**Background**

A specialist maker of glass-handling equipment sells through dealers to window and glazing workshops. There, two or three people still carry sheets from the cutting table to a rack or frame. The maker needs an air-powered vacuum lifter that hangs from a jib crane and lets one person lift a sheet, tilt it between flat and upright, and turn it in its own plane.

**Goals**

- Carry 200 kg of glass, in sheets from 1.0 x 1.0 m to 3.2 x 2.5 m.
- Also carry strips from 350 mm wide and 1 m long, up to 50 kg.
- Raise the sheet at least 750 mm without the crane's hoist.
- Tilt through 90° and turn through 90° under power, each within 12 s for the largest sheet.
- Work with a sheet gripped up to 100 mm off centre.
- Grip with at least twice the rated load at the lowest vacuum allowed for lifting. With half of the grip lost, still hold the full load.
- If a hose bursts or the air supply fails, nothing may drop, and the sheet can still be set down.
- A hanging sheet can't be released by mistake.

**Constraints**

- Compressed air at 0.6 to 0.8 MPa is the only power at the workplace.
- The lifter hangs from a sling on a 320 kg crane, so it may weigh 120 kg at most.
- With the lift fully raised, it takes no more than 2.3 m from its top to its lowest point.
- The operator may load the handle with 300 N at any point.
- It works indoors, with wet glass, grinding dust and splinters.
- Volume is 300 a year.
- The maker is a plate-welding and machining shop. Tooling is limited to jigs, patterns and simple moulds, and the press brake's die for thick plate opens 80 mm.

The designer's answer:

**1. What the sheet asks of each motion**

The rated sheet weighs 1,962 N. The moving part of the lifter adds about 94 kg, so the lift must raise 2,880 N. A sheet gripped 100 mm off centre asks 196 N·m of the turning joint. A 50 kg strip on one row of cups, 275 mm from the centre, asks 135 N·m. All cylinders are sized at 0.6 MPa, the lowest supply.

**2. A grip that can lose half its cups**

I use four cups on two vacuum circuits, each feeding two cups that lie crosswise, so either pair still holds the sheet about its centre.

- Each cup pumps a 275 mm circle. At -60 kPa that is 3.56 kN.
- Four cups hold 14.3 kN flat, seven times the load. Upright, with friction 0.5, they hold 3.6 times the load.
- One circuit alone holds 1.8 times upright. Cups of 195 mm inside the lip would give 0.9 kN each, and the pair would drop a sheet that needs 0.98 kN per cup.

The cups stand 600 x 550 mm apart and cover 880 x 830 mm. Spare holes at 900 mm suit wide sheets. A small valve on each cup shuts it off when it hangs beside a strip.

**3. Keeping the glass clear of the lift**

An upright 3.2 m sheet reaches past the whole lift, so it can't hang under the hook. It lies 307 mm ahead of the lift axis, on an arm of 8 mm S355 plate: two sides and a bent deck, 180 mm wide and 60 mm deep. With the load taken at the free cup lips, 1,962 N x 0.321 m = 630 N·m. On 14.2 cm³ at the deck's large hole that is 44 MPa, and the weight of frame and carrier adds about 7 MPa.

**4. Lifting by the barrel**

The lift cylinder hangs by its rod, and its barrel stands on the arm. With the barrel on the crane instead, its hoses would have to follow the whole stroke from the console.

- Bore 100 pulls 4.4 kN against 2.9 kN. Bore 80 would pull 2.7 kN and stall.
- A 125 mm stop tube keeps the rod bush and piston band 215 mm apart with the rod out, instead of 90 mm, because the load hangs off the axis. Stroke is 850 mm.
- The barrel also turns on its rod, so the operator can swing the lifter by hand.

**5. Tilting past the low point**

The carrier swings on a 25 mm pin in flanged bronze bushes. With the frame flat, the sheet's centre lies 67 mm behind the pin. Off-centre gripping makes that 167 mm: 328 N·m, and the frame adds about 22.

A bore 80 cylinder pulls 2,720 N on its shortest lever of 149 mm, which gives 405 N·m. Bore 63 would give 250 and fail. The cylinder rocks on a front trunnion above the deck, and its rod passes through a slot.

**6. Turning the largest sheet gently**

Turning by hand would take 160 N at the sheet's edge, with nothing to hold it there. A bore 63 cylinder on a 143 mm lever gives 240 N·m; bore 50 would give about 140.

The frame turns on two opposed 32008 taper roller bearings. The overhung sheet puts roughly 8 kN on the one nearer the glass, against a static rating of around 70 kN.

At 18°/s the largest sheet (275 kg·m²) carries 13.6 J into the end cushion, which I expect to absorb about 3.5 J. It must be throttled to 9°/s.

**7. A frame that stores its own vacuum**

Separate tanks would add mass and joints. Instead, each 50 mm square upright is a sealed reservoir of about 1 litre (44 x 44 x 510 mm inside) with its own check valve. A cut feed hose therefore empties neither circuit. Clear filter bowls catch water and dust.

The cross bars are 60 x 40 x 3 mm tube. With half the load on a cup at a spare hole, 981 N x 275 mm on 7.2 cm³ gives 38 MPa.

**8. Air logic that fails standing still**

- Five pilot-operated check valves sit directly in the cylinder ports. Letting go of a button, pressing stop or bursting a hose shuts them.
- The grip valves are open without pilot air, so a lost signal releases nothing.
- The up button works only from -60 kPa, sensed at the frame. With less vacuum than that, a whistle sounds.
- A 0.3 litre receiver supplies pilot air for setting down after a supply failure.
- Release needs the selector off, a hinged guard lifted, the button under it pressed, and less than 1.7 bar in the lift.

**9. Hoses across three moving joints**

Supply is 10 mm hose, working lines 8 and 6 mm, signals 4 mm. Three spiral-wrapped bundles leave the arm through one grommet. The vacuum hose runs inside the arm, is clipped on each side of the tilt joint, and enters the hollow turning shaft through a rotary union.

**10. Console and handle**

The face slopes 42° toward the operator, with the controls on both sides of two gauges. The handle is 27 x 2 mm tube on two plate stays that run on to the arm. With 300 N at its end, the tube sees 46 N·m of bending and 89 N·m of torsion at the stay: about 99 MPa combined, in S235.

**How it is made at 300 a year**

- Steel plates: laser cut, and bent where needed. Weldments are powder coated, except the shaft with its flange, which is blackened.
- Deck: the front two of its four lift-screw holes end 38.6 mm from the bend line, inside the die's 40 mm half opening, so all four are drilled after bending and welding.
- Frame tubes: sawn and drilled.
- Pins, bosses, sleeves and shaft: turned. The seats in hub and pivot tube are bored after welding, because weld heat would pull finished seats out of line.
- Trunnion blocks, yoke and swivel bracket: milled aluminium.
- Cup seats: sand cast and milled. Cups: moulded rubber.
- Bought: ISO 15552 cylinders, valves, ejector, gauges, bearings, bushes and fittings.

**Order of assembly**

1. Weld arm, carrier and frame; bore the seats; leak-test the uprights; coat.
2. Screw the lift cylinder to the deck and fit its clevis.
3. Press bushes and bearing cups into the carrier, then pin it to the arm.
4. Fit the shaft to the frame, slide it into the carrier and set the bearings with the round nut.
5. Mount the tilt cylinder, then the turning cylinder.
6. Bolt on the cups and their valves.
7. Fit out the console, connect the hoses, set throttles and sensing valves, and lift a proof load.

For service, the gauge panel lifts out on looped hoses, and each cup comes off with one cross bolt and its hollow valve screw.

**Check against the brief**

Except for the release button's guard, the changes named from here on aren't in the model below yet; they and the open tests hold up its release.

- 200 kg at 0.6 MPa: met, 1.5 times the pull needed.
- Sheet sizes and strips: met by the cup layout. A 3.2 m sheet overhangs the cups by 1.16 m at each end, or 1.21 m with the cups 500 mm apart as asked below, so how far thin ones sag when flat is to be tested.
- Lift of 750 mm: met, 850 mm.
- Tilt and turn of 90°: met at the joints. A full upright sheet hangs ahead of the hook, though, and I estimate that the lifter leans about 8°. Holding it level would take about 700 N downward on the handle. True plumb is missed at full load. The tilt must run 9° past upright, with about 35 mm more stroke (212 mm lever x 0.158). The lean is to be measured first, because a 3.2 m sheet on end then comes within 47 mm of the lift barrel, whose top is 1,291 mm above the tilt pin (307 - 56 - 1,291 x 0.158).
- 12 s per motion: to be tested; 6 s for tilt and 10 s for the throttled turn by calculation. In 6 s a 3.2 m sheet on end (176 kg·m²) carries about 6 J into the tilt cylinder's cushion. Unless the cushion is rated for that, the tilt must be throttled to 9 s, which leaves 2.7 J.
- 100 mm off centre: enough torque by calculation, 405 against 350 N·m and 240 against 196 N·m. Friction in the cylinder may take a tenth, which leaves the tilt little in hand: 365 against 350 N·m, and 0.03 MPa lost in the filter-regulator and hoses would use that up. So the tilt isn't shown yet. It is to be tested at the lowest supply, and needs a longer lever or a bore of 100 if it stalls. Missed for the smallest sheets: a 1.0 m sheet reaches only 60 mm past the cups, so further off centre a cup hangs over the edge. The cups must stand 500 x 500 mm apart (250 + 140 + 100 = 490 mm, which leaves 10 mm of glass outside the lip), and the turning cylinder be laid out anew on no shorter a lever.
- Grip: met for full sheets at friction 0.5; wet glass is to be tested, and must give 0.335 or the cups need more area. That is for one circuit holding a sheet 100 mm off centre, with the cups 500 mm apart (1,193 N / 3,564 N on the worse cup). Missed for strips: with one circuit lost, a strip hangs on one cup 300 mm from its middle and may turn on it; this is to be tested too. The cup's ring resists only 141 N·m (0.5 x 3.56 kN x 79 mm), and less when wet, against the strip's 147 N·m, or 123 N·m with the cups 500 mm apart. So a third cup must hold the middle on the lower bar, on its own circuit and narrower than the 220 mm then left between the two.
- Burst hose or lost supply: the check valves hold the three motions and the stored vacuum. Only a burst load-sensing hose lets the lift sink, at 1 to 2 mm/s through its 0.3 mm orifice. A burst cup hose empties one circuit, and the other then holds a full sheet at friction 0.5. Setting down on stored air is to be tested.
- Release by mistake: missed for light sheets, and for any sheet with the lift run right down or the load-sensing hose burst. The 1.7 bar limit recognises a load only above about 34 kg, and none once the piston stands on its end stop and the air no longer carries the load, or once the load-sensing hose has burst. Then only the deliberate actions protect it, and if the selector has been left off, a single press on a bare button would let the sheet go. So a hinged guard covers the release button. Its ring stops it about 97° open, and it would stay up only from about 110° with the lifter leaning, so it falls shut when let go. Lifting it and pressing still frees such a sheet, so this stays open: a second release button must be added in series, out of the same hand's reach. A lifter lowered too far hangs on an upright sheet and drops when the cups let go; this drop is to be tested.
- Mass of 120 kg: met at about 100 kg by adding up the pieces, a tenth over my own 90 kg budget.
- Height of 2.3 m: met, 2.03 m with the bars turned upright and at most 2.12 m part-way through turn and tilt, or 2.22 m with cups in the spare holes (1,287 + 178 + 751 mm).
- Handle load of 300 N: met in the tube; its welds to the stays are to be tested.
- Wet glass, dust and splinters: to be tested. Air and vacuum are filtered, but the piston rods run uncovered, so bellows or hard scrapers must be chosen for them.
- Air as the only power: met.
- 300 a year with simple tooling: met by the processes above.

Two limits remain with the largest sheet. Stood on end, it rises about 90 mm above the hanging pin, or 190 mm if gripped off centre, so the sling must keep the jib clear. Lying flat, it reaches 0.3 to 0.7 m past the handle, and 0.1 m more when off centre, so the operator must stand aside while it tilts. That is missed with the buttons on the console: those for lift, tilt and turn must move to a hose pendant that has its own stop button and reaches outside the sheet's sweep. The pendant's length and the air logic for a second stop are to be worked out.

design.py (build123d, millimetres) builds the pieces and their assembly, and ends with product, the parts list, where each made piece names the folder of its shop programs. Its other words: bodies: what moves as one, the first standing still; joins: how the copies of a body hold; joints: a tree, each at 0 in the pose drawn; loops: pins that close a linkage; cables: drawn only; order: each copy with the way it comes from, and how far; show: about six seconds of the product at work; stands: false if it is held, hung or bolted down; mounted: what a wall, door or bench holds; carries: the load of its use; yearly: how many are made in a year; spec: the ratings, loads, sizes and flows of such a product; turn: leaves its place by turning; drives: what moves each axis; tools: tool points with their payload. Part 1 of 4:

FILE: design.py
"""Air-driven vacuum glass lifter: lift, tilt and turn cylinders, four cups, console with handle."""
from collections import namedtuple
from math import acos, atan2, cos, degrees, hypot, pi, radians, sin, sqrt, tan

from build123d import *


# x to the right, y from the console toward the cups, z up. Heights are counted from the deck, the top of the arm.
DECK_Z = 660
FIT = 0.2  # play of plates and tubes that are fitted up for welding
LEAD_IN = 0.5  # at the mouth of reamed holes
BUSH_GRIP = 0.06  # wrapped bushes are sold this much over their seats
VENT_D = 3  # lets the air out of hollows that are welded shut
SPIGOT_PLAY = 0.5  # of the cylinders' bosses in their mountings

# ---- Arm
ARM_W, ARM_H, PLATE_T = 180, 60, 8
ARM_IN = ARM_W / 2 - PLATE_T
NOSE_TOP_Y, NOSE_THROAT_Y, NOSE_R, NOSE_FLANGE = 92, 22, 28, 120
DECK_BEND_R = 12
PIVOT_Y, PIVOT_Z, PIVOT_D = 165, -178, 25
TILT_PIN_D, TILT_PIN_L, TILT_PIN_THREAD = PIVOT_D - 0.04, ARM_W - 0.3, 22  # its bolts draw the noses in to its length
ROD_SLOT_Y, ROD_SLOT_L, ROD_SLOT_W = -132, 106, 56
GROMMET_X, GROMMET_Y, GROMMET_HOLE, GROMMET_BORE = 36, -330, 60, 52
CLIP_X, CLIP_Y, CLIP_REACH, CLIP_WALL = -62, 0, 12, 1.6  # hose clip under the deck
BELLY_Y0, BELLY_Y1, SHEET_T = -645, -355, 3  # closes the arm into a hose duct, and ends short of the grommet
# the filter-regulator hangs plumb on an arm side, under the console; a clamp behind it takes a pull on the supply hose
REGULATOR_Y, REGULATOR_Z, REGULATOR_W, REGULATOR_FEET = -505, -30, 40, [(-27, 16), (27, -16)]
RELIEF_Y, RELIEF_REACH = -420, 13
REGULATOR_SCREWS = [(REGULATOR_Y + y, REGULATOR_Z + z) for y, z in REGULATOR_FEET]
SIDE_TAPS = [*REGULATOR_SCREWS, (RELIEF_Y, REGULATOR_Z - RELIEF_REACH)]

# ---- Console: u across, v up its slope, n out of its face
CONSOLE_Y, CONSOLE_Z, CONSOLE_SLOPE = -661, 68, 42
CONSOLE_W, CONSOLE_L, CONSOLE_DEEP, CONSOLE_END_R = 370, 284, 100, 1200
FACE_T, LABEL_T, SHEET_BEND_R = 2, 1, 3
FLOOR_N = SHEET_T - CONSOLE_DEEP
WALL_H = CONSOLE_DEEP - FACE_T
DUCT_V, DUCT_W, DUCT_L = -40, 150, 64  # hose opening in the console's back
DRAIN_AT, SOUND_AT, DRAIN_D = (0, -132), (-150, 114), 8  # let rain and the whistle's sound out
INLET_AT, INLET_HOLE = (ARM_W / 2 + REGULATOR_W / 2, -16), 12  # for the regulator's hose
STOP_AT = (-140, -72)  # the stop button is on the console's back, by the left hand
PANEL_W, PANEL_PITCH, WINDOW_W = 210, 96, 174
PANEL_SCREWS = [(i * PANEL_PITCH, j * PANEL_PITCH) for i in (-1, 0, 1) for j in (-1, 0, 1) if i or j]
BUTTON_U, BUTTON_PITCH, BUTTON_HOLE = 151, 52, 22.3
BUTTON_ROWS = [BUTTON_PITCH * (1.5 - k) for k in range(4)]
LEGEND_W, LEGEND_REACH = 44, 39
BUTTON_TRAVEL = 3
GAUGE_U, GAUGE_V, GAUGE_D, GAUGE_DEEP = 51, 53, 50, 24
DATA_W, DATA_L, DATA_V, DATA_EDGE, RIVET_D = 106, 74, -34, 7, 3
DATA_RIVETS = [(i * (DATA_W / 2 - DATA_EDGE), j * (DATA_L / 2 - DATA_EDGE)) for i in (-1, 1) for j in (-1, 1)]
HANDLE_D, HANDLE_WALL, HANDLE_R, HANDLE_U = 27, 2, 80, 221
HANDLE_V0, HANDLE_V1, HANDLE_N, HANDLE_VENT_AT = -192, 106, 18, 20
STAY_U, STAY_V, STAY_TOP, STAY_R = 63, -208, 10, 10
STAY_HEEL_V, STAY_TAIL_Y = -185, -590  # the stays run on under the console to the arm
# air parts on the console's floor, each on two M4 clinch studs
FOOT_T, PORT_L, PORT_GROOVE = 5, 6, 1.2
ISLAND_AT, ISLAND_FEET = (0, 45), [(-57, 12.5), (57, -12.5)]
ISLAND_W, ISLAND_L, ISLAND_H, VALVE_H, VALVE_PITCH, ISLAND_PORT_PITCH = 100, 74, 22, 24, 25, 16
DISTRIBUTOR_AT, DISTRIBUTOR_FEET, DISTRIBUTOR_L, MANIFOLD_W = (70, 117), [(-30, -18), (-12, -18)], 80, 22
PILOT_RAIL_AT, PILOT_RAIL_FEET, PILOT_RAIL_L, PILOT_RAIL_PITCH = (-5, -114), [(-30, 18), (30, 18)], 104, 12
EJECTOR_AT, EJECTOR_FEET, EJECTOR_L, EJECTOR_W = (-48, 117), [(-45, 0), (45, 0)], 76, 30
RECEIVER_AT, RECEIVER_FEET, RECEIVER_D, RECEIVER_L = (152, -26), [(-32, -35), (-32, 35)], 50, 180
LOGIC_AT, LOGIC_FEET, LOGIC_BODY = [(-150, 81), (-150, 28), (-150, -25)], [(-15, -12), (-15, 12)], (18, 46, 26)  # vacuum valve, load valve, grip latch
FLOOR_SCREWS = [(at[0] + u, at[1] + v) for at, feet in (
    (ISLAND_AT, ISLAND_FEET), (DISTRIBUTOR_AT, DISTRIBUTOR_FEET), (PILOT_RAIL_AT, PILOT_RAIL_FEET), (EJECTOR_AT, EJECTOR_FEET),
    (RECEIVER_AT, RECEIVER_FEET), *[(at, LOGIC_FEET) for at in LOGIC_AT]) for u, v in feet]
FLOOR_HOLES = [(DRAIN_AT, DRAIN_D), (SOUND_AT, DRAIN_D), (INLET_AT, INLET_HOLE), (STOP_AT, BUTTON_HOLE)]

# ---- Profile-barrel air cylinders to ISO 15552; reach is from the front face to the rod's shoulder, drawn in; stop is the length of the stop tube
# in the standard's letters: body is L8 + stroke + stop, pitch TG, screw RT, boss B (at both ends), reach WH
AirCylinder = namedtuple("AirCylinder", "bore stroke body cap width pitch screw rod boss boss_l reach thread thread_l port stop")
G18, G14, G38, G12 = 9.73, 13.16, 16.66, 20.96  # ISO 228 pipe threads
PIPE_PITCH = {G18: 0.907, G14: 1.337, G38: 1.337, G12: 1.814}
LIFT = AirCylinder(100, 850, 1113, 36, 112, 89, 10, 25, 55, 25, 51, 20, 40, G12, 125)  # the stop tube keeps bush and wear band 215 apart
TILT = AirCylinder(80, 400, 528, 36, 94, 72, 10, 25, 45, 25, 46, 20, 40, G38, 0)  # the body has the standard's length
TURN = AirCylinder(63, 300, 421, 33, 75, 56.5, 8, 20, 45, 20, 80, 16, 32, G38, 0)  # ordered with an extended rod
BARREL_WALL, SPIGOT_L, SLEEVE_L, SLEEVE_THREAD, PORT_DEEP = 3.5, 6, 20, 15, 10  # the mounting threads end 16 under the cap's face (ISO 15552 BG)
REAR_BOSS_L, REAR_BOSS_WALL = 4, 3  # the rear centring boss (ISO 15552 VA) is a rim round the cap's recess
LIFT_SCREW_HOLE, LIFT_WASHER_T = 11, 2  # washers keep the lift screws off the ends of their threads
STOP_TUBE_D, CUSHION_L = 45, 22  # the air cushions brake the end of each stroke
SEAL_SQUEEZE = 1.6  # rod and piston seals are drawn free, by this much on the diameter
AIR_MPA = 0.6
LIFT_OUT, HANGER_GAP = 23, 18  # how far the lift rod is out; from its shoulder to the clevis

# ---- Tilt drive
TRUNNION_Y, TRUNNION_Z = -152, 52
YOKE_T, YOKE_W, YOKE_THREAD, SHOULDER_D = 30, 112, 21, 16
BLOCK_T, BLOCK_L, BLOCK_H, BLOCK_CORNER, BLOCK_PITCH, BLOCK_THREAD = 20, 90, 78, 18, 60, 20
BLOCK_X = YOKE_W / 2 + 1.5 + BLOCK_T / 2
SMALL_BUSH_OD, SMALL_BUSH_L = 18, 17
LEVER_Y, LEVER_Z, LEVER_R, LEVER_T, LEVER_GAP, LEVER_PIN_D = 37, -432, 24, 12, 42, 20
EYE_L, EYE_BALL_W, SET_SCREW_D, SET_SCREW_L = 77, 25, 6, 12
CIRCLIP_T, CIRCLIP_GROOVE, CIRCLIP_SLOT = 1.2, 19, 1.3
LEVER_OUT = LEVER_GAP / 2 + LEVER_T
LEVER_PIN_L, LEVER_PIN_FIT, LEVER_GROOVE_Z = 2 * (LEVER_OUT + 5), LEVER_PIN_D - 0.04, LEVER_OUT + 0.5 + CIRCLIP_SLOT / 2
SPACER_BORE, SPACER_OD, SPACER_EDGE, SPACER_L = LEVER_PIN_D + 0.2, 26, 0.3, (LEVER_GAP - EYE_BALL_W - 1) / 2

# ---- Carrier
POST_W, POST_D, POST_WALL, POST_R, POST_Z0, POST_Z1, POST_CAP_T = 100, 60, 5, 7.5, -392, -148, 3
PIVOT_TUBE_D, BIG_BUSH_OD, BIG_BUSH_L, BIG_BUSH_FLANGE = 40, 28, 16.5, 1.5
PIVOT_TUBE_L, PIVOT_TUBE_BORE = 2 * (ARM_IN - BIG_BUSH_FLANGE - 0.6), PIVOT_D + 1
PIVOT_SEAT_L = BIG_BUSH_L - BIG_BUSH_FLANGE + 1  # both seats are bored in line on the welded carrier
HUB_Z, HUB_D, HUB_L = -245, 80, 70
HUB_Y = PIVOT_Y - HUB_L / 2
# two opposed taper roller bearings 32008 in the hub
BEARING_D, BEARING_OD, BEARING_W, HUB_FRONT_SEAT, HUB_REAR_SEAT = 40, 68, 19, 23, 28
HUB_SEAT_D = BEARING_OD - 0.04  # P7, bored right through; the cups stop on circlips
HUB_CLIP_T, HUB_GROOVE_D, HUB_GROOVE_W = 2.5, 71, 2.65  # DIN 472
SHIELD_T, TAB_T, NUT_T = 3, 1.25, 9
POST_CLIP_Y, POST_CLIP_Z = 155, -212  # the vacuum hose, on the post's left face
LEVER_ROOT_Z0, LEVER_ROOT_Z1 = -385, -290
CRANK_X, CRANK_Z, CRANK_R, CRANK_Y = 139, -161, 22, 160  # x and z from the hub
CRANK_HORN = (117, -107)

# ---- Cup frame, about the hub
FRAME_Y = 212
BAR_L, BAR_H, BAR_D, BAR_PITCH, TUBE_WALL, TUBE_R = 990, 40, 60, 550, 3, 4.5
BAR_Y = FRAME_Y + BAR_D / 2
CUP_X, SPARE_X, CUP_BOLT_HOLE = 300, 450, 11
CUP_SLEEVE_D, CUP_SLEEVE_EDGE = 20, 2  # a sleeve in each hole takes the cup bolt's pull; its chamfers hold the welds
UPRIGHT_X, UPRIGHT_W, UPRIGHT_L = 150, 50, BAR_PITCH - BAR_H
RAIL_W, RAIL_Z, RAIL_L = 40, 170, 2 * UPRIGHT_X - UPRIGHT_W
FLANGE_PCD, FLANGE_TIP_R, FLANGE_T, FLANGE_GROOVE = 200, 16, 11, 3
FLANGE_BOLTS = [(FLANGE_PCD / 2 * i, FLANGE_PCD / 2 * j) for i, j in ((1, 0), (0, 1), (-1, 0), (0, -1))]
SHAFT_Y0, SHAFT_BORE, SHAFT_THREAD_L = 117, 11.8, 17
# the flange bears on the shaft's head; the collar centres flange and plate, and its O-ring shuts the hub
ABUTMENT_D, COLLAR_D, SHAFT_HEAD_D, SHAFT_HEAD_T = 50, 67.4, 78, 6
O_RING_BORE, O_RING_CORD, O_RING_GROOVE, O_RING_Y = 63, 3, 4, 196
FLANGE_Y = FRAME_Y + PLATE_T + FLANGE_T
SHAFT_Y1 = FLANGE_Y + SHAFT_HEAD_T
SHAFT_SHOULDER = HUB_Y + HUB_L - HUB_REAR_SEAT + BEARING_W - SHAFT_Y0
# each upright is the vacuum reservoir of two cups that lie crosswise; it has an inlet, an outlet and a drain
UPRIGHT_Y, HEADER_Z, HEADER_D, HEADER_H, HEADER_HOLE = FRAME_Y + UPRIGHT_W / 2, 50, 25, 12, 20
CONDUIT_Y, CONDUIT_D, CONDUIT_BORE, CONDUIT_L = 246, 22, 16, 62  # leads two cup hoses through the upright
GRIP_X, GRIP_Z, GRIP_FEET, GRIP_BODY = 70, 100, [(-33, 0), (33, 0)], (52, 36, 40)  # grip valves on the centre plate's back
GRIP_STUDS = [(s * GRIP_X + x, GRIP_Z + z) for s in (1, -1) for x, z in GRIP_FEET]
SWIVEL_D, SWIVEL_L, SWIVEL_Y, SWIVEL_BORE, SWIVEL_BUSH_OD = 30, 66, 243, 20, 23
BRACKET_T, BRACKET_W, BRACKET_BACK, LUG_W, LUG_D, LUG_H, LUG_Z = 15, 76, 46, 36, 23, 40, 20
# the turn cylinder's hardened pin is pressed into its bracket up to a collar and cross-pinned; a bolt and washer keep it in the frame
SWIVEL_PIN_D, SWIVEL_SEAT_D, SWIVEL_COLLAR_D, SWIVEL_PLAY, CROSS_PIN_D = SWIVEL_BORE - 0.03, SWIVEL_BORE + 0.05, 28, 0.25, 5
SWIVEL_COLLAR_T, SWIVEL_PIN_L = [SWIVEL_Y + s * (SWIVEL_L / 2 + BIG_BUSH_FLANGE + SWIVEL_PLAY) - CRANK_Y - BRACKET_BACK for s in (-1, 1)]
CRANK_CLEVIS_L = 4 * TURN.thread

# ---- Cups: z from the seat's face toward the bar, x along the bar
CUP_D, CUP_DEEP, CUP_WEB, CUP_RINGS = 280, 38, 5, ((97, 29), (117, 33))  # ribs that grip the glass (radius, depth)
SEAT_D, SEAT_T, SEAT_FLOOR, SEAT_DRAFT, SEAT_EDGE_R, SEAT_ROOT_R = 180, 9, 11, 2, 3, 2.5
CHEEK_L, CHEEK_H, CHEEK_OUT, CHEEK_ROOT, CHEEK_STEP, CHEEK_LEAD = 152, 58, 29, 32, 27, 2
SEAT_SLOT, SEAT_BOLT_Z = BAR_H + 1, SEAT_FLOOR + BAR_D / 2
CUP_SLEEVE_L = SEAT_SLOT - 0.1
SEAT_BOSS_D, SEAT_BOSS_H, SEAT_PORT_Y, SEAT_PORT_D = 16, 21, 55, 24
CUP_PORTS, CUP_PORT_D = [(0, SEAT_PORT_Y), (0, -SEAT_PORT_Y)], 12  # rubber and disc leave the port open either way round
ANCHOR_Y, ANCHOR_D, ANCHOR_H, ANCHOR_THREAD = -75, 11, 16, 10  # a screw for the cord of the cup's dust cover
SEAT_RIBS, RIB_T, SEAT_SCREW_Y, SEAT_THREAD = (30, 54), 5, 48, 13
SEAT_SCREWS = [(i * SEAT_RIBS[0], j * SEAT_SCREW_Y) for i in (-1, 1) for j in (-1, 1)]
DISC_D, DISC_T, DISC_SPACER_D = 136, 6, 10  # holds the rubber on the seat, and is screwed down on spacers
BEAD_R, BEAD_H = 65, 1  # seals round all the cup's holes; drawn free, it is squeezed by a sixth
PAD_R0, PAD_R1, PAD_DEEP, PAD_GROOVE = 69, 88, 24, 4  # the glass bears on this ring, which the seat backs
CUP_VALVE_H, CUP_VALVE_L, CUP_VALVE_SKEW = 11, 96, 14

UP, DOWN = (Align.CENTER, Align.CENTER, Align.MIN), (Align.CENTER, Align.CENTER, Align.MAX)
X, Y, Z = Vector(1, 0, 0), Vector(0, 1, 0), Vector(0, 0, 1)


# ---------------------------------------------------------------- geometry worked out from the sizes
def tangent(point, centre, radius, side):
    """Where a line from point touches the circle; side 1 lies anticlockwise about the centre."""
    du, dv = point[0] - centre[0], point[1] - centre[1]
    a = atan2(dv, du) + side * acos(radius / hypot(du, dv))
    return (centre[0] + radius * cos(a), centre[1] + radius * sin(a))


def end_v(u, inset=0):
    """The console's curved end at u."""
    return CONSOLE_L / 2 - CONSOLE_END_R + sqrt((CONSOLE_END_R - inset) ** 2 - u * u)


def arm_end_y(z):
    """Where the arm meets the console's sloping back."""
    a = radians(CONSOLE_SLOPE)
    return CONSOLE_Y + (CONSOLE_DEEP + (z - CONSOLE_Z) * cos(a)) / sin(a)


def on_slope(y, z):
    """A place on the arm as the console's v and n."""
    a = radians(CONSOLE_SLOPE)
    return ((y - CONSOLE_Y) * cos(a) + (z - CONSOLE_Z) * sin(a), (z - CONSOLE_Z) * cos(a) - (y - CONSOLE_Y) * sin(a))


NOSE_TOUCH = tangent((NOSE_TOP_Y, 0), (PIVOT_Y, PIVOT_Z), NOSE_R, -1)
NOSE_ANGLE = degrees(atan2(-NOSE_TOUCH[1], NOSE_TOUCH[0] - NOSE_TOP_Y))
DECK_BEND_Y = NOSE_TOP_Y - (DECK_BEND_R + PLATE_T) * tan(radians(NOSE_ANGLE / 2))
DECK_Y0 = arm_end_y(0) + FIT
# from each cylinder's pivot to its rod pin, rod out and rod in
TILT_LONG = hypot(LEVER_Y - TRUNNION_Y, LEVER_Z - TRUNNION_Z)
TILT_SHORT = hypot(PIVOT_Y + LEVER_Z - PIVOT_Z - TRUNNION_Y, PIVOT_Z + PIVOT_Y - LEVER_Y - TRUNNION_Z)
TILT_OUT = (TILT.stroke + TILT_LONG - TILT_SHORT) / 2
TURN_LONG = hypot(CRANK_X - UPRIGHT_X, CRANK_Z - BAR_PITCH / 2)
TURN_SHORT = hypot(CRANK_X - BAR_PITCH / 2, CRANK_Z + UPRIGHT_X)
TURN_OUT = (TURN.stroke + TURN_LONG - TURN_SHORT) / 2


def half_section(*points):
    """The (r, z) outline of a round piece."""
    with BuildSketch(Plane.XZ) as section:
        Polygon(*points, align=None)
    return section.sketch


def ring(bore, outside, length, edge=0.0):
    with BuildPart() as part:
        Cylinder(outside / 2, length, align=UP)
        Hole(bore / 2)
        if edge:
            chamfer(part.edges().filter_by(GeomType.CIRCLE), edge)
    return part.part


def box_tube(w, h, wall, radius, length):
    """Hollow section along z, about its middle."""
    with BuildPart() as tube:
        with BuildSketch():
            RectangleRounded(w, h, radius)
            RectangleRounded(w - 2 * wall, h - 2 * wall, radius - wall, mode=Mode.SUBTRACT)
        extrude(amount=length / 2, both=True)
    return tube.part


# ---------------------------------------------------------------- arm
def make_arm_side():
    pivot, throat = (PIVOT_Y, PIVOT_Z), (NOSE_THROAT_Y, -ARM_H)
    under = tangent(throat, pivot, NOSE_R, 1)
    with BuildPart() as side:
        with BuildSketch() as outline:
            with BuildLine():
                Polyline(under, throat, (arm_end_y(-ARM_H), -ARM_H), (arm_end_y(0), 0), (NOSE_TOP_Y, 0), NOSE_TOUCH)
                ThreePointArc(NOSE_TOUCH, (PIVOT_Y, PIVOT_Z - NOSE_R), under)
            make_face()
            fillet(outline.vertices().sort_by_distance((NOSE_TOP_Y, 0))[0], DECK_BEND_R + PLATE_T)
            fillet(outline.vertices().sort_by_distance(throat)[0], PLATE_T)
        extrude(amount=PLATE_T, dir=Z)
        with Locations((*pivot, PLATE_T)):
            CounterSinkHole(PIVOT_D / 2, PIVOT_D / 2 + LEAD_IN, counter_sink_angle=90)
        with Locations(*SIDE_TAPS):
            Hole(5 / 2)  # M5
    return side.part


def deck_outline(y1):
    """The deck's flat top, up to y1, with its cut-outs."""
    with BuildSketch() as top:
        with Locations((0, (DECK_Y0 + y1) / 2)):
            Rectangle(2 * ARM_IN, y1 - DECK_Y0)
        with Locations((0, ROD_SLOT_Y)):
            RectangleRounded(ROD_SLOT_W, ROD_SLOT_L, 12, mode=Mode.SUBTRACT)
        with Locations((GROMMET_X, GROMMET_Y)):
            Circle(GROMMET_HOLE / 2, mode=Mode.SUBTRACT)
        Circle((LIFT.boss + SPIGOT_PLAY) / 2, mode=Mode.SUBTRACT)  # seat for the rear face of an ISO 15552 cylinder, bore 100
        with GridLocations(LIFT.pitch, LIFT.pitch, 2, 2):
            Circle(LIFT_SCREW_HOLE / 2, mode=Mode.SUBTRACT)
        with Locations((0, TRUNNION_Y)), GridLocations(2 * BLOCK_X, BLOCK_PITCH, 2, 2):
            Circle(9 / 2, mode=Mode.SUBTRACT)
    return top.sketch


def make_deck():
    with BuildPart() as deck:
        extrude(deck_outline(DECK_BEND_Y), -PLATE_T)
        revolve(deck.faces().sort_by(Axis.Y)[-1], Axis((0, DECK_BEND_Y, -PLATE_T - DECK_BEND_R), -X), NOSE_ANGLE)
        down_nose = Y.rotate(Axis.X, -NOSE_ANGLE)
        extrude(deck.faces().sort_by(Axis((0, 0, 0), down_nose))[-1], NOSE_FLANGE, dir=down_nose)
        with Locations((CLIP_X - CLIP_REACH, CLIP_Y)):
            Hole(5 / 2)
    return deck.part


def make_belly_plate():
    with BuildPart() as belly:
        with BuildSketch():
            RectangleRounded(2 * ARM_IN, BELLY_Y1 - BELLY_Y0, 2)
        extrude(amount=SHEET_T)
    return belly.part


# ---------------------------------------------------------------- console and handle
TRAY_FLAT_U = CONSOLE_W / 2 - SHEET_T - SHEET_BEND_R
TRAY_SIDE_V = end_v(CONSOLE_W / 2, SHEET_T)


def barrel_outline(u, v_corner, v_crown):
    """Straight sides and curved ends."""
    with BuildSketch() as outline:
        with BuildLine():
            for s in (1, -1):
                Line((s * u, -s * v_corner), (s * u, s * v_corner))
                ThreePointArc((s * u, s * v_corner), (0, s * v_crown), (-s * u, s * v_corner))
        make_face()
    return outline.sketch


def make_tray():
    with BuildPart() as tray:
        extrude(barrel_outline(TRAY_FLAT_U, TRAY_SIDE_V, end_v(0, SHEET_T)), SHEET_T)
        with BuildSketch(Plane.XZ):
            for inset, mode in ((0, Mode.ADD), (SHEET_T, Mode.SUBTRACT)):
                with Locations((0, WALL_H)):
                    RectangleRounded(CONSOLE_W - 2 * inset, 2 * (WALL_H - inset), SHEET_BEND_R + SHEET_T - inset, mode=mode)
            with Locations((0, WALL_H)):
                Rectangle(2 * CONSOLE_W, WALL_H, align=(Align.CENTER, Align.MIN), mode=Mode.SUBTRACT)
        extrude(amount=TRAY_SIDE_V, both=True)
        with BuildSketch(), Locations((0, DUCT_V)):
            RectangleRounded(DUCT_W, DUCT_L, 10)
        extrude(amount=SHEET_T, mode=Mode.SUBTRACT)
        with Locations(*PANEL_SCREWS):
            Hole(5 / 2)
        with Locations(*FLOOR_SCREWS):
            Hole(4 / 2)
        for point, d in FLOOR_HOLES:
            with Locations(point):
                Hole(d / 2)
    return tray.part


END_WALL_ANGLE = 2 * degrees(atan2(CONSOLE_W / 2, end_v(CONSOLE_W / 2) - CONSOLE_L / 2 + CONSOLE_END_R))


def make_end_wall():
    with BuildPart() as wall:
        with BuildSketch(Plane.XZ.rotated((0, 0, 90 - END_WALL_ANGLE / 2))), Locations((CONSOLE_END_R - SHEET_T / 2, WALL_H / 2)):
            Rectangle(SHEET_T, WALL_H)
        revolve(axis=Axis.Z, revolution_arc=END_WALL_ANGLE)
        fillet(wall.edges().group_by(Axis.Z)[0].filter_by(GeomType.LINE), SHEET_BEND_R + SHEET_T)
    return wall.part


def make_faceplate():
    with BuildPart() as plate:
        extrude(barrel_outline(CONSOLE_W / 2 + 1, end_v(CONSOLE_W / 2) + 1, CONSOLE_L / 2 + 1), FACE_T)
        fillet(plate.edges().filter_by(Axis.Z), 3)
        with BuildSketch():
            RectangleRounded(WINDOW_W, WINDOW_W, 5)
        extrude(amount=FACE_T, mode=Mode.SUBTRACT)
        with GridLocations(2 * BUTTON_U, BUTTON_PITCH, 2, 4):
            Hole(BUTTON_HOLE / 2)  # IEC 60947-5-1, 22 mm
        with Locations(*PANEL_SCREWS):
            Hole(5.5 / 2)
    return plate.part


def make_gauge_panel():
    with BuildPart() as panel:
        with BuildSketch():
            RectangleRounded(PANEL_W, PANEL_W, 4)
        extrude(amount=FACE_T)
        with Locations((-GAUGE_U, GAUGE_V), (GAUGE_U, GAUGE_V)):
            Hole((GAUGE_D + 0.5) / 2)
        with Locations(*PANEL_SCREWS):
            Hole(5.5 / 2)
        with Locations((0, DATA_V)), Locations(*DATA_RIVETS):
            Hole((RIVET_D + 0.1) / 2)
    return panel.part


def make_data_plate():
    with BuildPart() as plate:
        with BuildSketch():
            RectangleRounded(DATA_W, DATA_L, 3)
        extrude(amount=LABEL_T)
        with Locations(*DATA_RIVETS):
            Hole((RIVET_D + 0.1) / 2)
    return plate.part


def make_legend_plate():
    with BuildPart() as plate:
        with BuildSketch() as outline:
            Circle(LEGEND_W / 2)
            Rectangle(LEGEND_REACH, LEGEND_W, align=(Align.MAX, Align.CENTER))
            fillet(outline.vertices().group_by(Axis.X)[0], 2)
        extrude(amount=LABEL_T)
        Hole(BUTTON_HOLE / 2)
    return plate.part


def make_handle():
    with BuildPart() as handle:
        with BuildLine():
            FilletPolyline((-HANDLE_U, HANDLE_V1), (-HANDLE_U, HANDLE_V0), (HANDLE_U, HANDLE_V0), (HANDLE_U, HANDLE_V1), radius=HANDLE_R)
        with BuildSketch(Plane((-HANDLE_U, HANDLE_V1, 0), z_dir=Y)):
            Circle(HANDLE_D / 2)
            Circle(HANDLE_D / 2 - HANDLE_WALL, mode=Mode.SUBTRACT)
        sweep()
        with Locations((-HANDLE_U, HANDLE_V1 - HANDLE_VENT_AT)):
            Cylinder(VENT_D / 2, HANDLE_D, align=DOWN, mode=Mode.SUBTRACT)  # weld vent on the underside
    return handle.part


def make_handle_cap():
    with BuildPart() as cap:
        Cylinder(HANDLE_D / 2, SHEET_T, align=UP)
    return cap.part


def make_handle_stay():
    root = -end_v(STAY_U - PLATE_T / 2)
    tail = [on_slope(y, z) for y, z in ((STAY_TAIL_Y, -ARM_H - 5), (STAY_TAIL_Y, -ARM_H), (arm_end_y(-ARM_H), -ARM_H))]
    with BuildPart() as stay:
        with BuildSketch() as outline:
            Polygon((STAY_V, -CONSOLE_DEEP), (STAY_HEEL_V, -CONSOLE_DEEP), *tail, (root, -CONSOLE_DEEP), (root, -FACE_T - 1),
                    (HANDLE_V0 + HANDLE_D / 2 + 4, STAY_TOP), (STAY_V, STAY_TOP), align=None)
            fillet(outline.vertices().sort_by_distance((STAY_HEEL_V, -CONSOLE_DEEP))[0], STAY_R)
            fillet(outline.vertices().sort_by_distance((STAY_V, -CONSOLE_DEEP))[0], STAY_R)
            with Locations((HANDLE_V0, HANDLE_N)):
                Circle(HANDLE_D / 2, mode=Mode.SUBTRACT)
        extrude(amount=PLATE_T)
    return stay.part


# ---------------------------------------------------------------- tilt joint
def make_tilt_pin():
    with BuildPart() as pin:
        Cylinder(TILT_PIN_D / 2, TILT_PIN_L, align=UP)
        chamfer(pin.edges().filter_by(GeomType.CIRCLE), 1)
        for plane in (Plane.XY.offset(TILT_PIN_L), Plane.XY.reverse()):
            with Locations(plane):
                Cylinder(10 / 2, TILT_PIN_THREAD, align=DOWN, mode=Mode.SUBTRACT)  # M10
                Cylinder(8.5 / 2, TILT_PIN_THREAD + 5, align=DOWN, mode=Mode.SUBTRACT)
    return pin.part


def make_trunnion_block():
    with BuildPart() as block:
        with BuildSketch() as outline:
            Rectangle(BLOCK_L, BLOCK_H, align=(Align.CENTER, Align.MIN))
            fillet(outline.vertices().group_by(Axis.Y)[-1], BLOCK_CORNER)
        extrude(amount=BLOCK_T)
        with Locations((0, TRUNNION_Z, BLOCK_T)):
            CounterSinkHole(SMALL_BUSH_OD / 2, SMALL_BUSH_OD / 2 + LEAD_IN, counter_sink_angle=90)
        with Locations(Plane.XZ), Locations((-BLOCK_PITCH / 2, BLOCK_T / 2), (BLOCK_PITCH / 2, BLOCK_T / 2)):
            Cylinder(8 / 2, BLOCK_THREAD, align=DOWN, mode=Mode.SUBTRACT)  # M8
            Cylinder(6.8 / 2, BLOCK_THREAD + 4, align=DOWN, mode=Mode.SUBTRACT)
    return block.part


def make_trunnion_yoke():
    with BuildPart() as yoke:
        with BuildSketch():
            RectangleRounded(TILT.width, YOKE_W, 8)
        extrude(amount=YOKE_T)
        Hole((TILT.boss + SPIGOT_PLAY) / 2)  # seat for the front face of an ISO 15552 cylinder, bore 80
        with GridLocations(TILT.pitch, TILT.pitch, 2, 2):
            Hole(11 / 2)
        for s in (1, -1):
            with Locations(Plane((0, s * YOKE_W / 2, YOKE_T / 2), z_dir=Y * s)):
                Cylinder(12 / 2, YOKE_THREAD, align=DOWN, mode=Mode.SUBTRACT)  # M12
                Cylinder(10.2 / 2, YOKE_THREAD + 5, align=DOWN, mode=Mode.SUBTRACT)
    return yoke.part


def make_lever_pin():
    with BuildPart() as pin:
        Cylinder(LEVER_PIN_FIT / 2, LEVER_PIN_L)
        chamfer(pin.edges().filter_by(GeomType.CIRCLE), 0.8)
        with BuildSketch(Plane.XZ), Locations(*[(LEVER_PIN_D / 2, s * LEVER_GROOVE_Z) for s in (1, -1)]):
            Rectangle(LEVER_PIN_D - CIRCLIP_GROOVE, CIRCLIP_SLOT)
        revolve(axis=Axis.Z, mode=Mode.SUBTRACT)
    return pin.part


def make_eye_spacer():
    return ring(SPACER_BORE, SPACER_OD, SPACER_L, SPACER_EDGE)


# ---------------------------------------------------------------- carrier
POST_L, POST_MID = POST_Z1 - POST_Z0, (POST_Z0 + POST_Z1) / 2
POST_TAP = (-POST_W / 2, POST_CLIP_Y - PIVOT_Y, POST_CLIP_Z - CLIP_REACH - POST_MID)


def make_post():
    with BuildPart() as post:
        add(box_tube(POST_W, POST_D, POST_WALL, POST_R, POST_L))
        with Locations(Plane((0, 0, HUB_Z - POST_MID), z_dir=Y)):
            Hole(HUB_D / 2)
        with Locations(Plane((0, 0, PIVOT_Z - POST_MID), z_dir=X)):
            Hole(PIVOT_TUBE_D / 2)
        with Locations(Plane(POST_TAP, z_dir=-X)):
            Hole(5 / 2, POST_WALL + 1)  # M5
    return post.part


def make_post_cap():
    with BuildPart() as cap:
        with BuildSketch():
            RectangleRounded(POST_W - POST_WALL, POST_D - POST_WALL, POST_R - POST_WALL / 2)
        extrude(amount=POST_CAP_T)
        Hole(4 / 2)  # weld vent and drain
    return cap.part


def make_pivot_tube():
    with BuildPart() as tube:
        Cylinder((PIVOT_TUBE_D - FIT) / 2, PIVOT_TUBE_L, align=UP)
        Hole(PIVOT_TUBE_BORE / 2)
        for plane in (Plane.XY.offset(PIVOT_TUBE_L), Plane.XY.reverse()):
            with Locations(plane):
                Cylinder(BIG_BUSH_OD / 2, PIVOT_SEAT_L, align=DOWN, mode=Mode.SUBTRACT)
        ends = tube.edges().filter_by(GeomType.CIRCLE).group_by(Axis.Z)
        chamfer(ends[0] + ends[-1], 0.5)
    return tube.part


def make_hub():
    with BuildPart() as hub:
        Cylinder((HUB_D - FIT) / 2, HUB_L, align=UP)
        Hole(HUB_SEAT_D / 2)
        for plane, deep in ((Plane.XY.offset(HUB_L), HUB_REAR_SEAT), (Plane.XY.reverse(), HUB_FRONT_SEAT)):
            with Locations(plane.offset(-deep - HUB_CLIP_T)):
                Cylinder(HUB_GROOVE_D / 2, HUB_GROOVE_W, align=UP, mode=Mode.SUBTRACT)
        ends = hub.edges().filter_by(GeomType.CIRCLE).group_by(Axis.Z)
        chamfer(ends[0] + ends[-1], 1)
    return hub.part


def make_lever():
    pin, root = (LEVER_Y, LEVER_Z), PIVOT_Y - POST_D / 2
    top, bottom = (root, LEVER_ROOT_Z1), (root, LEVER_ROOT_Z0)
    shoulder = (root - 14, LEVER_ROOT_Z1)
    upper, lower = tangent(shoulder, pin, LEVER_R, 1), tangent(bottom, pin, LEVER_R, -1)
    with BuildPart() as lever:
        with BuildSketch():
            with BuildLine():
                Polyline(lower, bottom, top, shoulder, upper)
                ThreePointArc(upper, (LEVER_Y - LEVER_R, LEVER_Z), lower)
            make_face()
        extrude(amount=LEVER_T, dir=Z)
        with Locations((*pin, LEVER_T)):
            CounterSinkHole(LEVER_PIN_D / 2, LEVER_PIN_D / 2 + LEAD_IN, counter_sink_angle=90)
        with Locations(Plane((*pin, LEVER_T / 2), z_dir=-X)):
            Cylinder(SET_SCREW_D / 2, LEVER_R, align=UP, mode=Mode.SUBTRACT)  # M6, locks the pin
    return lever.part


def make_crank():
    pin = (CRANK_X, CRANK_Z)
    top, bottom = (POST_W / 2, -40), (POST_W / 2, LEVER_ROOT_Z0 - HUB_Z)
    notch = (CRANK_HORN[0], CRANK_Z + CRANK_R)  # clears the clevis
    lower = tangent(bottom, pin, CRANK_R, 1)
    with BuildPart() as crank:
        with BuildSketch() as outline:
            with BuildLine():
                Polyline((CRANK_X, notch[1]), notch, CRANK_HORN, top, bottom, lower)
                ThreePointArc(lower, (CRANK_X + CRANK_R, CRANK_Z), (CRANK_X, notch[1]))
            make_face()
            fillet([outline.vertices().sort_by_distance(p)[0] for p in (notch, CRANK_HORN)], 6)
        extrude(amount=LEVER_T, dir=Z)
        with Locations((*pin, LEVER_T)):
            CounterSinkHole(SMALL_BUSH_OD / 2, SMALL_BUSH_OD / 2 + LEAD_IN, counter_sink_angle=90)
    return crank.part


# ---------------------------------------------------------------- cup frame
SHAFT_L, PIPE_THREAD_L, UNDERCUT_L = SHAFT_Y1 - SHAFT_Y0, 12, 2
KEYWAY_W, KEYWAY_DEEP, KEYWAY_L = 6, 2.5, 15
# (diameter, from, to): the nut draws the front cone on to a j6 seat; the rear cone is pressed on an m6 seat
SHAFT_SEATS = [(BEARING_D + 0.01, SHAFT_THREAD_L + 3, SHAFT_THREAD_L + BEARING_W + 2), (BEARING_D + 0.02, SHAFT_SHOULDER - BEARING_W - 1, SHAFT_SHOULDER - UNDERCUT_L)]
SHAFT_STEPS = [(ABUTMENT_D, SHAFT_SHOULDER, SHAFT_SHOULDER + 1), (COLLAR_D, SHAFT_SHOULDER + 1, SHAFT_L - SHAFT_HEAD_T), (SHAFT_HEAD_D, SHAFT_L - SHAFT_HEAD_T, SHAFT_L)]
SHAFT_RELIEFS = [(37.6, SHAFT_THREAD_L, SHAFT_SEATS[0][1]), (BEARING_D - 0.6, SHAFT_SEATS[0][2], SHAFT_SEATS[1][1]), (BEARING_D - 0.6, SHAFT_SEATS[1][2], SHAFT_SHOULDER)]


def make_shaft():
    steps = sorted([(BEARING_D, 0, SHAFT_THREAD_L), *SHAFT_SEATS, *SHAFT_RELIEFS, *SHAFT_STEPS], key=lambda step: step[1])  # M40 x 1.5 for a KM8 nut
    with BuildPart() as shaft:
        revolve(half_section((0, 0), *[(d / 2, z) for d, *ends in steps for z in ends], (0, SHAFT_L)), Axis.Z)
        chamfer(shaft.edges().filter_by(GeomType.CIRCLE).sort_by(Axis.Z)[0], 1)
        wide = shaft.edges().filter_by(GeomType.CIRCLE).filter_by(lambda e: e.radius > ABUTMENT_D / 2 + 1).sort_by(Axis.Z)
        chamfer([wide[0], wide[-1]], LEAD_IN)
        with BuildSketch(Plane.XZ), Locations((COLLAR_D / 2, O_RING_Y - SHAFT_Y0)):
            Rectangle(COLLAR_D - O_RING_BORE, O_RING_GROOVE)
        revolve(axis=Axis.Z, mode=Mode.SUBTRACT)
        with BuildSketch(Plane.YZ.offset(BEARING_D / 2 - KEYWAY_DEEP)):
            SlotCenterToCenter(2 * KEYWAY_L, KEYWAY_W, rotation=90)  # for the lock washer's tab
        extrude(amount=KEYWAY_W, mode=Mode.SUBTRACT)
        Hole(SHAFT_BORE / 2)  # the vacuum passes through the shaft
        for plane in (Plane.XY.offset(SHAFT_L), Plane.XY.reverse()):
            with Locations(plane):
                Cylinder(G14 / 2, PIPE_THREAD_L, align=DOWN, mode=Mode.SUBTRACT)
    return shaft.part


def make_shaft_flange():
    with BuildPart() as flange:
        with BuildSketch():
            side = FLANGE_PCD / sqrt(2) + 2 * FLANGE_TIP_R
            RectangleRounded(side, side, FLANGE_TIP_R, rotation=45)
        extrude(amount=FLANGE_T)
        with Locations((0, 0, FLANGE_T)):
            CounterSinkHole((COLLAR_D + FIT) / 2, (COLLAR_D + FIT) / 2 + FLANGE_GROOVE, counter_sink_angle=90)  # groove for the front weld
        with Locations(*FLANGE_BOLTS):
            Hole(8 / 2)  # M8
    return flange.part


def make_centre_plate():
    with BuildPart() as plate:
        with BuildSketch():
            RectangleRounded(RAIL_L, 2 * RAIL_Z - RAIL_W, 4)
        extrude(amount=PLATE_T)
        Hole((COLLAR_D + 2 * FIT) / 2)
        with Locations(*FLANGE_BOLTS):
            Hole(9 / 2)
        with Locations(*GRIP_STUDS):
            Hole(4 / 2)
    return plate.part


CUP_HOLES = (-SPARE_X, -CUP_X, CUP_X, SPARE_X)


def make_lower_bar():
    with BuildPart() as bar:
        add(box_tube(BAR_D, BAR_H, TUBE_WALL, TUBE_R, BAR_L))
        with Locations(*[Plane((0, 0, z), z_dir=Y) for z in CUP_HOLES]):
            Hole(CUP_SLEEVE_D / 2)
    return bar.part


def make_upper_bar():
    with BuildPart() as bar:
        add(make_lower_bar())
        with Locations(Plane((0, 0, UPRIGHT_X), z_dir=X)):
            Hole(SWIVEL_D / 2)
    return bar.part


CONDUIT_OFFSET = CONDUIT_Y - UPRIGHT_Y
HEADERS = [Plane((-UPRIGHT_W / 2, 0, s * HEADER_Z), z_dir=-X) for s in (-1, 1)] + [Plane((0, UPRIGHT_W / 2, 0), z_dir=Y)]


def make_upright():
    with BuildPart() as upright:
        add(box_tube(UPRIGHT_W, UPRIGHT_W, TUBE_WALL, TUBE_R, UPRIGHT_L))
        with Locations(Plane((0, CONDUIT_OFFSET, 0), z_dir=X)):
            Hole(CONDUIT_D / 2)
        with Locations(*HEADERS):
            Hole(HEADER_HOLE / 2, TUBE_WALL + 1)
    return upright.part


def make_rail():
    with BuildPart() as rail:
        add(box_tube(RAIL_W, RAIL_W, TUBE_WALL, TUBE_R, RAIL_L))
        with Locations(Plane.YZ):
            Cylinder(VENT_D / 2, RAIL_W, align=UP, mode=Mode.SUBTRACT)
    return rail.part


def make_header_boss():
    """The shoulder, which stands on the upright, on z = 0."""
    with BuildPart() as boss:
        Cylinder(HEADER_D / 2, HEADER_H, align=UP)
        Cylinder((HEADER_HOLE - FIT) / 2, TUBE_WALL, align=DOWN)
        ends = boss.edges().filter_by(GeomType.CIRCLE).group_by(Axis.Z)
        chamfer(ends[0] + ends[-1], LEAD_IN)
        Hole(G14 / 2)
    return boss.part


def make_conduit():
    return ring(CONDUIT_BORE, CONDUIT_D - FIT, CONDUIT_L, LEAD_IN)


def make_swivel_boss():
    return ring(SWIVEL_BUSH_OD, SWIVEL_D - FIT, SWIVEL_L, LEAD_IN)


SWIVEL_UNDERCUTS, SWIVEL_UNDERCUT_D = (-UNDERCUT_L, SWIVEL_COLLAR_T), SWIVEL_BORE - 0.6


def make_swivel_pin():
    """The collar's face toward the bracket on z = 0."""
    with BuildPart() as pin:
        Cylinder(SWIVEL_SEAT_D / 2, LUG_D, align=DOWN)
        Cylinder(SWIVEL_COLLAR_D / 2, SWIVEL_COLLAR_T, align=UP)
        Cylinder(SWIVEL_PIN_D / 2, SWIVEL_PIN_L, align=UP)
        ends = pin.edges().filter_by(GeomType.CIRCLE).group_by(Axis.Z)
        chamfer(ends[0] + ends[-1], 1)
        with BuildSketch(Plane.XZ), Locations(*[(SWIVEL_UNDERCUT_D / 2, z) for z in SWIVEL_UNDERCUTS]):
            Rectangle(1, UNDERCUT_L, align=(Align.MIN, Align.MIN))
        revolve(axis=Axis.Z, mode=Mode.SUBTRACT)
        with Locations(Plane((0, 0, -LUG_D / 2), z_dir=X)):
            Hole(CROSS_PIN_D / 2)
        with Locations((0, 0, SWIVEL_PIN_L)):
            Cylinder(10 / 2, TILT_PIN_THREAD, align=DOWN, mode=Mode.SUBTRACT)  # M10
            Cylinder(8.5 / 2, TILT_PIN_THREAD + 5, align=DOWN, mode=Mode.SUBTRACT)
    return pin.part


def make_swivel_bracket():
    with BuildPart() as bracket:
        with BuildSketch(), Locations((0, (BRACKET_BACK - BRACKET_W / 2) / 2)):
            RectangleRounded(BRACKET_W, BRACKET_BACK + BRACKET_W / 2, 6)
        extrude(amount=BRACKET_T)
        with Locations((0, BRACKET_BACK - LUG_D / 2)):
            Box(LUG_W, LUG_D, LUG_H, align=UP)
        Hole((TURN.boss + SPIGOT_PLAY) / 2)  # seat for the front face of an ISO 15552 cylinder, bore 63
        with GridLocations(TURN.pitch, TURN.pitch, 2, 2):
            Hole(9 / 2)
        with Locations(Plane((0, BRACKET_BACK, LUG_Z), z_dir=Y)):
            CounterSinkHole(SWIVEL_BORE / 2, SWIVEL_BORE / 2 + LEAD_IN, LUG_D + 15, 90)
        with Locations(Plane((0, BRACKET_BACK - LUG_D / 2, LUG_Z), z_dir=X)):
            Hole(CROSS_PIN_D / 2)
    return bracket.part


# ---------------------------------------------------------------- cups
def rooted(features, sunk):
    """Features blended into the seat's disc; the blend runs out just under its face."""
    with BuildPart() as part:
        Cylinder(SEAT_D / 2 - SEAT_EDGE_R - 0.5, SEAT_T - sunk, align=UP)
        add(features.solids())
        disc = part.faces().filter_by(Plane.XY).filter_by_position(Axis.Z, 1, SEAT_T).sort_by(SortBy.AREA)[-1]
        fillet([edge for wire in disc.inner_wires() for edge in wire.edges()], SEAT_ROOT_R)
    return part.part

def seat_casting(stock=0.0):
    """The ribbed seat as cast; stock lies on the faces that are machined."""
    lean, rim = tan(radians(SEAT_DRAFT)), SEAT_D / 2
    with BuildPart() as cheeks:
        with BuildSketch(Plane.XZ):
            with BuildLine():
                ThreePointArc((-CHEEK_L / 2, SEAT_T), (0, CHEEK_H), (CHEEK_L / 2, SEAT_T))
                Line((CHEEK_L / 2, SEAT_T), (-CHEEK_L / 2, SEAT_T))
            make_face()
        extrude(amount=CHEEK_ROOT, both=True)
        with BuildSketch(Plane.YZ) as section:
            inner, top, rise = SEAT_SLOT / 2 - stock, CHEEK_H + 1, (CHEEK_H + 1 - SEAT_T) * lean
            corner = (inner - rise, SEAT_FLOOR + stock)
            Polygon((0, SEAT_T), (CHEEK_ROOT, SEAT_T), (CHEEK_ROOT - rise, top), (inner, top), corner, (0, corner[1]), align=None)
            fillet(section.vertices().sort_by_distance(corner)[0], SEAT_ROOT_R)
            mirror(about=Plane.YZ)
        extrude(amount=CHEEK_L, both=True, mode=Mode.INTERSECT)
    with BuildPart() as bosses:
        with Locations(*[(x, y, 1) for x, y in SEAT_SCREWS]):
            Cone(SEAT_BOSS_D / 2 + 1, SEAT_BOSS_D / 2, SEAT_BOSS_H - 1, align=UP)
        with Locations((0, SEAT_PORT_Y, 1)):
            Cone(SEAT_PORT_D / 2 + 1, SEAT_PORT_D / 2, SEAT_BOSS_H - 1 + stock, align=UP)
        with Locations((0, ANCHOR_Y, 1)):
            Cone(ANCHOR_D / 2 + 1, ANCHOR_D / 2, ANCHOR_H - 1 + stock, align=UP)
    with BuildPart() as ribs:
        for x in [s * r for r in SEAT_RIBS for s in (1, -1)]:
            toe = sqrt((rim - 9) ** 2 - x * x)
            for s in (1, -1):
                root, crest = s * (CHEEK_OUT - 3), SEAT_BOSS_H - 2
                with BuildSketch(Plane.XY.offset(SEAT_T - 1)), Locations((x, (root + s * toe) / 2)):
                    Rectangle(RIB_T + 1, toe - abs(root))
                with BuildSketch(Plane.XY.offset(crest)), Locations((x, (root + s * (toe - 16)) / 2)):
                    Rectangle(RIB_T - 1, toe - 16 - abs(root))
                loft()
    with BuildPart() as seat:
        revolve(half_section((0, -stock), (rim + stock * lean, -stock), (rim - SEAT_T * lean, SEAT_T), (0, SEAT_T)), Axis.Z)
        fillet(seat.edges().group_by(Axis.Z)[-1], SEAT_EDGE_R)
        add([rooted(cheeks, 0), rooted(bosses, 0.1), rooted(ribs, 0.2)])
    return seat.part


def make_cup_seat():
    with BuildPart() as seat:
        add(seat_casting())
        with Locations((0, 0, SEAT_FLOOR)):
            Box(SEAT_D, SEAT_SLOT, CHEEK_H, align=UP, mode=Mode.SUBTRACT)
        with Locations(*[(0, s * (CHEEK_OUT + 5), CHEEK_STEP) for s in (1, -1)]):
            Box(SEAT_D, 10, CHEEK_H, align=UP, mode=Mode.SUBTRACT)
        with BuildSketch(Plane.YZ), Locations((0, CHEEK_H)):
            Trapezoid(SEAT_SLOT + 4 * CHEEK_LEAD, 2 * CHEEK_LEAD, 45, rotation=180)  # leads the bar in
        extrude(amount=CHEEK_L, both=True, mode=Mode.SUBTRACT)
        with Locations(Plane((0, 0, SEAT_BOLT_Z), z_dir=Y)):
            Hole(CUP_BOLT_HOLE / 2)
        with Locations((0, ANCHOR_Y, ANCHOR_H)):
            Cylinder(5 / 2, ANCHOR_THREAD, align=DOWN, mode=Mode.SUBTRACT)  # M5
            Cylinder(4.2 / 2, ANCHOR_THREAD + 2, align=DOWN, mode=Mode.SUBTRACT)
        with Locations(*SEAT_SCREWS):
            Cylinder(6 / 2, SEAT_THREAD, align=UP, mode=Mode.SUBTRACT)  # M6
            Cylinder(5 / 2, SEAT_THREAD + 3, align=UP, mode=Mode.SUBTRACT)
        with Locations((0, SEAT_PORT_Y, SEAT_BOSS_H)):
            Cylinder(SHAFT_BORE / 2, SEAT_BOSS_H, align=DOWN, mode=Mode.SUBTRACT)
            Cylinder(G14 / 2, PIPE_THREAD_L, align=DOWN, mode=Mode.SUBTRACT)
    return seat.part


def cup_outside():
    """The skirt's back, from the seat to the lip."""
    return ((SEAT_D / 2, 0), (CUP_D / 2 - 19, -12), (CUP_D / 2, -CUP_DEEP))


def make_cup():
    lip, heel = (CUP_D / 2 - 2.5, -CUP_DEEP), (SEAT_D / 2 - 1, -CUP_WEB)
    with BuildPart() as cup:
        with BuildSketch(Plane.XZ) as section:
            with BuildLine():
                ThreePointArc(*cup_outside())
                Line(cup_outside()[-1], lip)
                ThreePointArc(lip, (CUP_D / 2 - 22, -16.5), heel)
                Polyline(heel, (0, -CUP_WEB), (0, 0), cup_outside()[0])
            make_face()
            Polygon((PAD_R1, -CUP_WEB), (PAD_R0, -CUP_WEB), (PAD_R0 + 2, -PAD_DEEP), (PAD_R1 - 2, -PAD_DEEP), align=None)
            Polygon((BEAD_R - 1.5, 0), (BEAD_R + 1.5, 0), (BEAD_R + 0.5, BEAD_H), (BEAD_R - 0.5, BEAD_H), align=None)
            for (radius, deep), root in zip(CUP_RINGS, (-4, -12)):
                Polygon((radius - 3, root), (radius - 1.5, -deep), (radius + 1.5, -deep), (radius + 3, root), align=None)
            fillet(section.vertices().filter_by(lambda v: any(1.6 < abs(v.X - radius) < 3 for radius, _ in CUP_RINGS)), 1.5)
        revolve(axis=Axis.Z)
        with BuildSketch(Plane.XY.offset(PAD_GROOVE - PAD_DEEP)), PolarLocations(PAD_R0 - 2, 6):
            Rectangle(CUP_RINGS[-1][0] + 6 - PAD_R0, 1.5 * PAD_GROOVE, align=(Align.MIN, Align.CENTER))  # the vacuum passes pad and ribs here, out to the lip
        extrude(amount=PAD_DEEP - PAD_GROOVE - CUP_DEEP, taper=-8, mode=Mode.SUBTRACT)
        with Locations(*SEAT_SCREWS):
            Hole((DISC_SPACER_D + 0.5) / 2)
        with Locations(*CUP_PORTS):
            Hole(CUP_PORT_D / 2)
    return cup.part


def make_cup_sleeve():
    with BuildPart() as sleeve:
        Cylinder((CUP_SLEEVE_D - FIT) / 2, CUP_SLEEVE_L, align=UP)
        chamfer(sleeve.edges().filter_by(GeomType.CIRCLE), CUP_SLEEVE_EDGE)
        Hole(CUP_BOLT_HOLE / 2)
    return sleeve.part


def make_cup_disc():
    with BuildPart() as disc:
        Cylinder(DISC_D / 2, DISC_T, align=UP)
        with Locations(*[(x, y, DISC_T) for x, y in SEAT_SCREWS]):
            CounterSinkHole(6.6 / 2, 13.44 / 2, counter_sink_angle=90)  # ISO 10642 M6
        with Locations(*CUP_PORTS):
            Hole(CUP_PORT_D / 2)
    return disc.part


# ---------------------------------------------------------------- bought air cylinders: front face on z = 0, rod toward +z and drawn in, ports toward +x
def piston_l(c):
    return c.body - 2 * (c.cap + SPIGOT_L) - c.stroke - c.stop


def cylinder_barrel(c):
    lobe = c.screw * 0.95
    with BuildPart() as barrel:
        with BuildSketch(Plane.XY.offset(-c.cap)) as profile:
            Circle(c.bore / 2 + BARREL_WALL)
            for turn in (45, -45):
                SlotCenterToCenter(c.pitch * sqrt(2), 2 * lobe, rotation=turn)
            fillet(profile.vertices().filter_by(lambda v: abs(hypot(v.X, v.Y) - c.bore / 2 - BARREL_WALL) < 0.01 and min(abs(v.X), abs(v.Y)) > 1), 4)
            Circle(c.bore / 2, mode=Mode.SUBTRACT)
            with GridLocations(c.pitch, c.pitch, 2, 2):
                Circle(c.screw / 2, mode=Mode.SUBTRACT)
        extrude(amount=2 * c.cap - c.body)
    return barrel.part


def cylinder_cap(c, front):
    """Outer face on z = 0, spigot toward -z."""
    with BuildPart() as cap:
        with BuildSketch():
            RectangleRounded(c.width, c.width, c.screw)
        extrude(amount=-c.cap)
        chamfer(cap.faces().sort_by(Axis.Z)[-1].edges(), 1.5)
        with BuildSketch():  # die-cast pockets between the screw bosses
            Rectangle(c.width - 12, c.width - 12)
            Circle(c.boss / 2 + 6, mode=Mode.SUBTRACT)
            for turn in (45, -45):
                SlotCenterToCenter(c.pitch * sqrt(2), 2.4 * c.screw, rotation=turn, mode=Mode.SUBTRACT)
        extrude(amount=-4, mode=Mode.SUBTRACT)
        with Locations((0, 0, -c.cap)):
            Cylinder(c.bore / 2 - 0.05, SPIGOT_L, align=DOWN)
        with BuildSketch(Plane.XZ), Locations((c.bore / 2, -c.cap - SPIGOT_L / 2)):
            Rectangle(3.2, 2.8)  # O-ring groove
        revolve(axis=Axis.Z, mode=Mode.SUBTRACT)
        with Locations((0, 0, -10)):
            Cylinder(c.rod / 2 + 4, c.cap, align=DOWN, mode=Mode.SUBTRACT)  # cushion chamber
        if front:
            Cylinder(c.boss / 2, c.boss_l, align=UP)
            chamfer(cap.edges().group_by(Axis.Z)[-1], 1)
            Hole(c.rod / 2 + 1.5)
            with Locations((0, 0, c.boss_l)):
                Cylinder(c.rod / 2 + 5, 9, align=DOWN, mode=Mode.SUBTRACT)  # rod seal
        else:
            Cylinder(c.boss / 2, REAR_BOSS_L, align=UP)
            chamfer(cap.edges().group_by(Axis.Z)[-1], 1)
            Cylinder(c.boss / 2 - REAR_BOSS_WALL, 2 * REAR_BOSS_L, mode=Mode.SUBTRACT)
        with GridLocations(c.pitch, c.pitch, 2, 2):
            CounterBoreHole(c.screw / 2 + 0.25, c.screw * 0.8 + 0.2, SLEEVE_L + 1)
        with Locations(Plane((c.width / 2, 0, -c.cap / 2), z_dir=X)):
            Cylinder(c.port / 2, PORT_DEEP + 2, align=DOWN, mode=Mode.SUBTRACT)
            Cylinder(5, c.width / 2, align=DOWN, mode=Mode.SUBTRACT)
        with BuildSketch(Plane((c.width / 2, c.port / 2 + 9, -c.cap / 2), z_dir=X)):  # the cushion's slotted needle screw
            Circle(3.5)
            Circle(2.7, mode=Mode.SUBTRACT)
            Rectangle(6, 1)
        extrude(amount=-2, mode=Mode.SUBTRACT)
    return cap.part


def cylinder_screw(c):
    """Cap screw whose tapped head takes the mountings."""
    with BuildPart() as screw:
        Cylinder(c.screw * 0.8, SLEEVE_L, align=UP)
        Cylinder(c.screw / 2, c.cap, align=DOWN)
        with Locations((0, 0, SLEEVE_L)):
            Cylinder(c.screw / 2, SLEEVE_THREAD, align=DOWN, mode=Mode.SUBTRACT)
    return screw.part


def cylinder_rod(c):
    heel = c.cap + SPIGOT_L - c.body
    with BuildPart() as rod:
        with Locations((0, 0, c.reach)):
            Cylinder(c.rod / 2, c.reach - heel - piston_l(c), align=DOWN)
            with Locations((c.rod - 1.5, 0), (1.5 - c.rod, 0)):
                Box(c.rod, c.rod, 8, align=DOWN, mode=Mode.SUBTRACT)  # spanner flats
            Cylinder(c.thread / 2, c.thread_l, align=UP)
        chamfer(rod.edges().group_by(Axis.Z)[-1], 1)
        with Locations((0, 0, heel)):
            Cylinder(c.thread / 2 - 2, piston_l(c), align=UP)
        with Locations((0, 0, heel)):
            Cylinder(c.rod / 2 + 3.5, CUSHION_L, align=DOWN)  # piston nut and rear cushion nose
        with Locations((0, 0, heel + piston_l(c) + c.stop)):
            Cylinder(c.rod / 2 + 3.5, CUSHION_L, align=UP)  # front cushion sleeve
    return rod.part


def cylinder_piston(c):
    with BuildPart() as piston:
        add(ring(c.thread - 4, c.bore - 1, piston_l(c)))
        with BuildSketch(Plane.XZ):
            with Locations((c.bore / 2, 9)):
                Rectangle(5, 8)  # wear band
            with Locations((c.bore / 2, 21)):
                Rectangle(12, 6)  # seal
        revolve(axis=Axis.Z, mode=Mode.SUBTRACT)
    return piston.part


def cap_o_ring(c):
    with BuildPart() as seal:
        Torus(c.bore / 2 - 0.8, 1)
    return seal.part


def make_lift_stop_tube():
    with BuildPart() as tube:
        add(ring(LIFT.rod + 0.1, STOP_TUBE_D, LIFT.stop, LEAD_IN))
        with Locations((0, 0, LIFT.stop)):
            Box(STOP_TUBE_D, 8, 8, mode=Mode.SUBTRACT)  # lets the air by when it lies on the cap
    return tube.part


def make_lift_barrel(): return cylinder_barrel(LIFT)
def make_lift_front_cap(): return cylinder_cap(LIFT, True)
def make_lift_rear_cap(): return cylinder_cap(LIFT, False)
def make_lift_cap_screw(): return cylinder_screw(LIFT)
def make_lift_cap_seal(): return cap_o_ring(LIFT)
def make_lift_rod_bush(): return ring(LIFT.rod + 0.06, LIFT.rod + 3, LIFT.boss_l + 1)
def make_lift_rod_seal(): return ring(LIFT.rod - SEAL_SQUEEZE, LIFT.rod + 10, 9, 1)
def make_lift_rod(): return cylinder_rod(LIFT)
def make_lift_piston(): return cylinder_piston(LIFT)
def make_lift_wear_band(): return ring(LIFT.bore - 5, LIFT.bore - 0.1, 8)
def make_lift_piston_seal(): return ring(LIFT.bore - 12, LIFT.bore + SEAL_SQUEEZE, 6, 1)
def make_tilt_barrel(): return cylinder_barrel(TILT)
def make_tilt_front_cap(): return cylinder_cap(TILT, True)
def make_tilt_rear_cap(): return cylinder_cap(TILT, False)
def make_tilt_cap_screw(): return cylinder_screw(TILT)
def make_tilt_cap_seal(): return cap_o_ring(TILT)
def make_tilt_rod_bush(): return ring(TILT.rod + 0.06, TILT.rod + 3, TILT.boss_l + 1)
def make_tilt_rod_seal(): return ring(TILT.rod - SEAL_SQUEEZE, TILT.rod + 10, 9, 1)
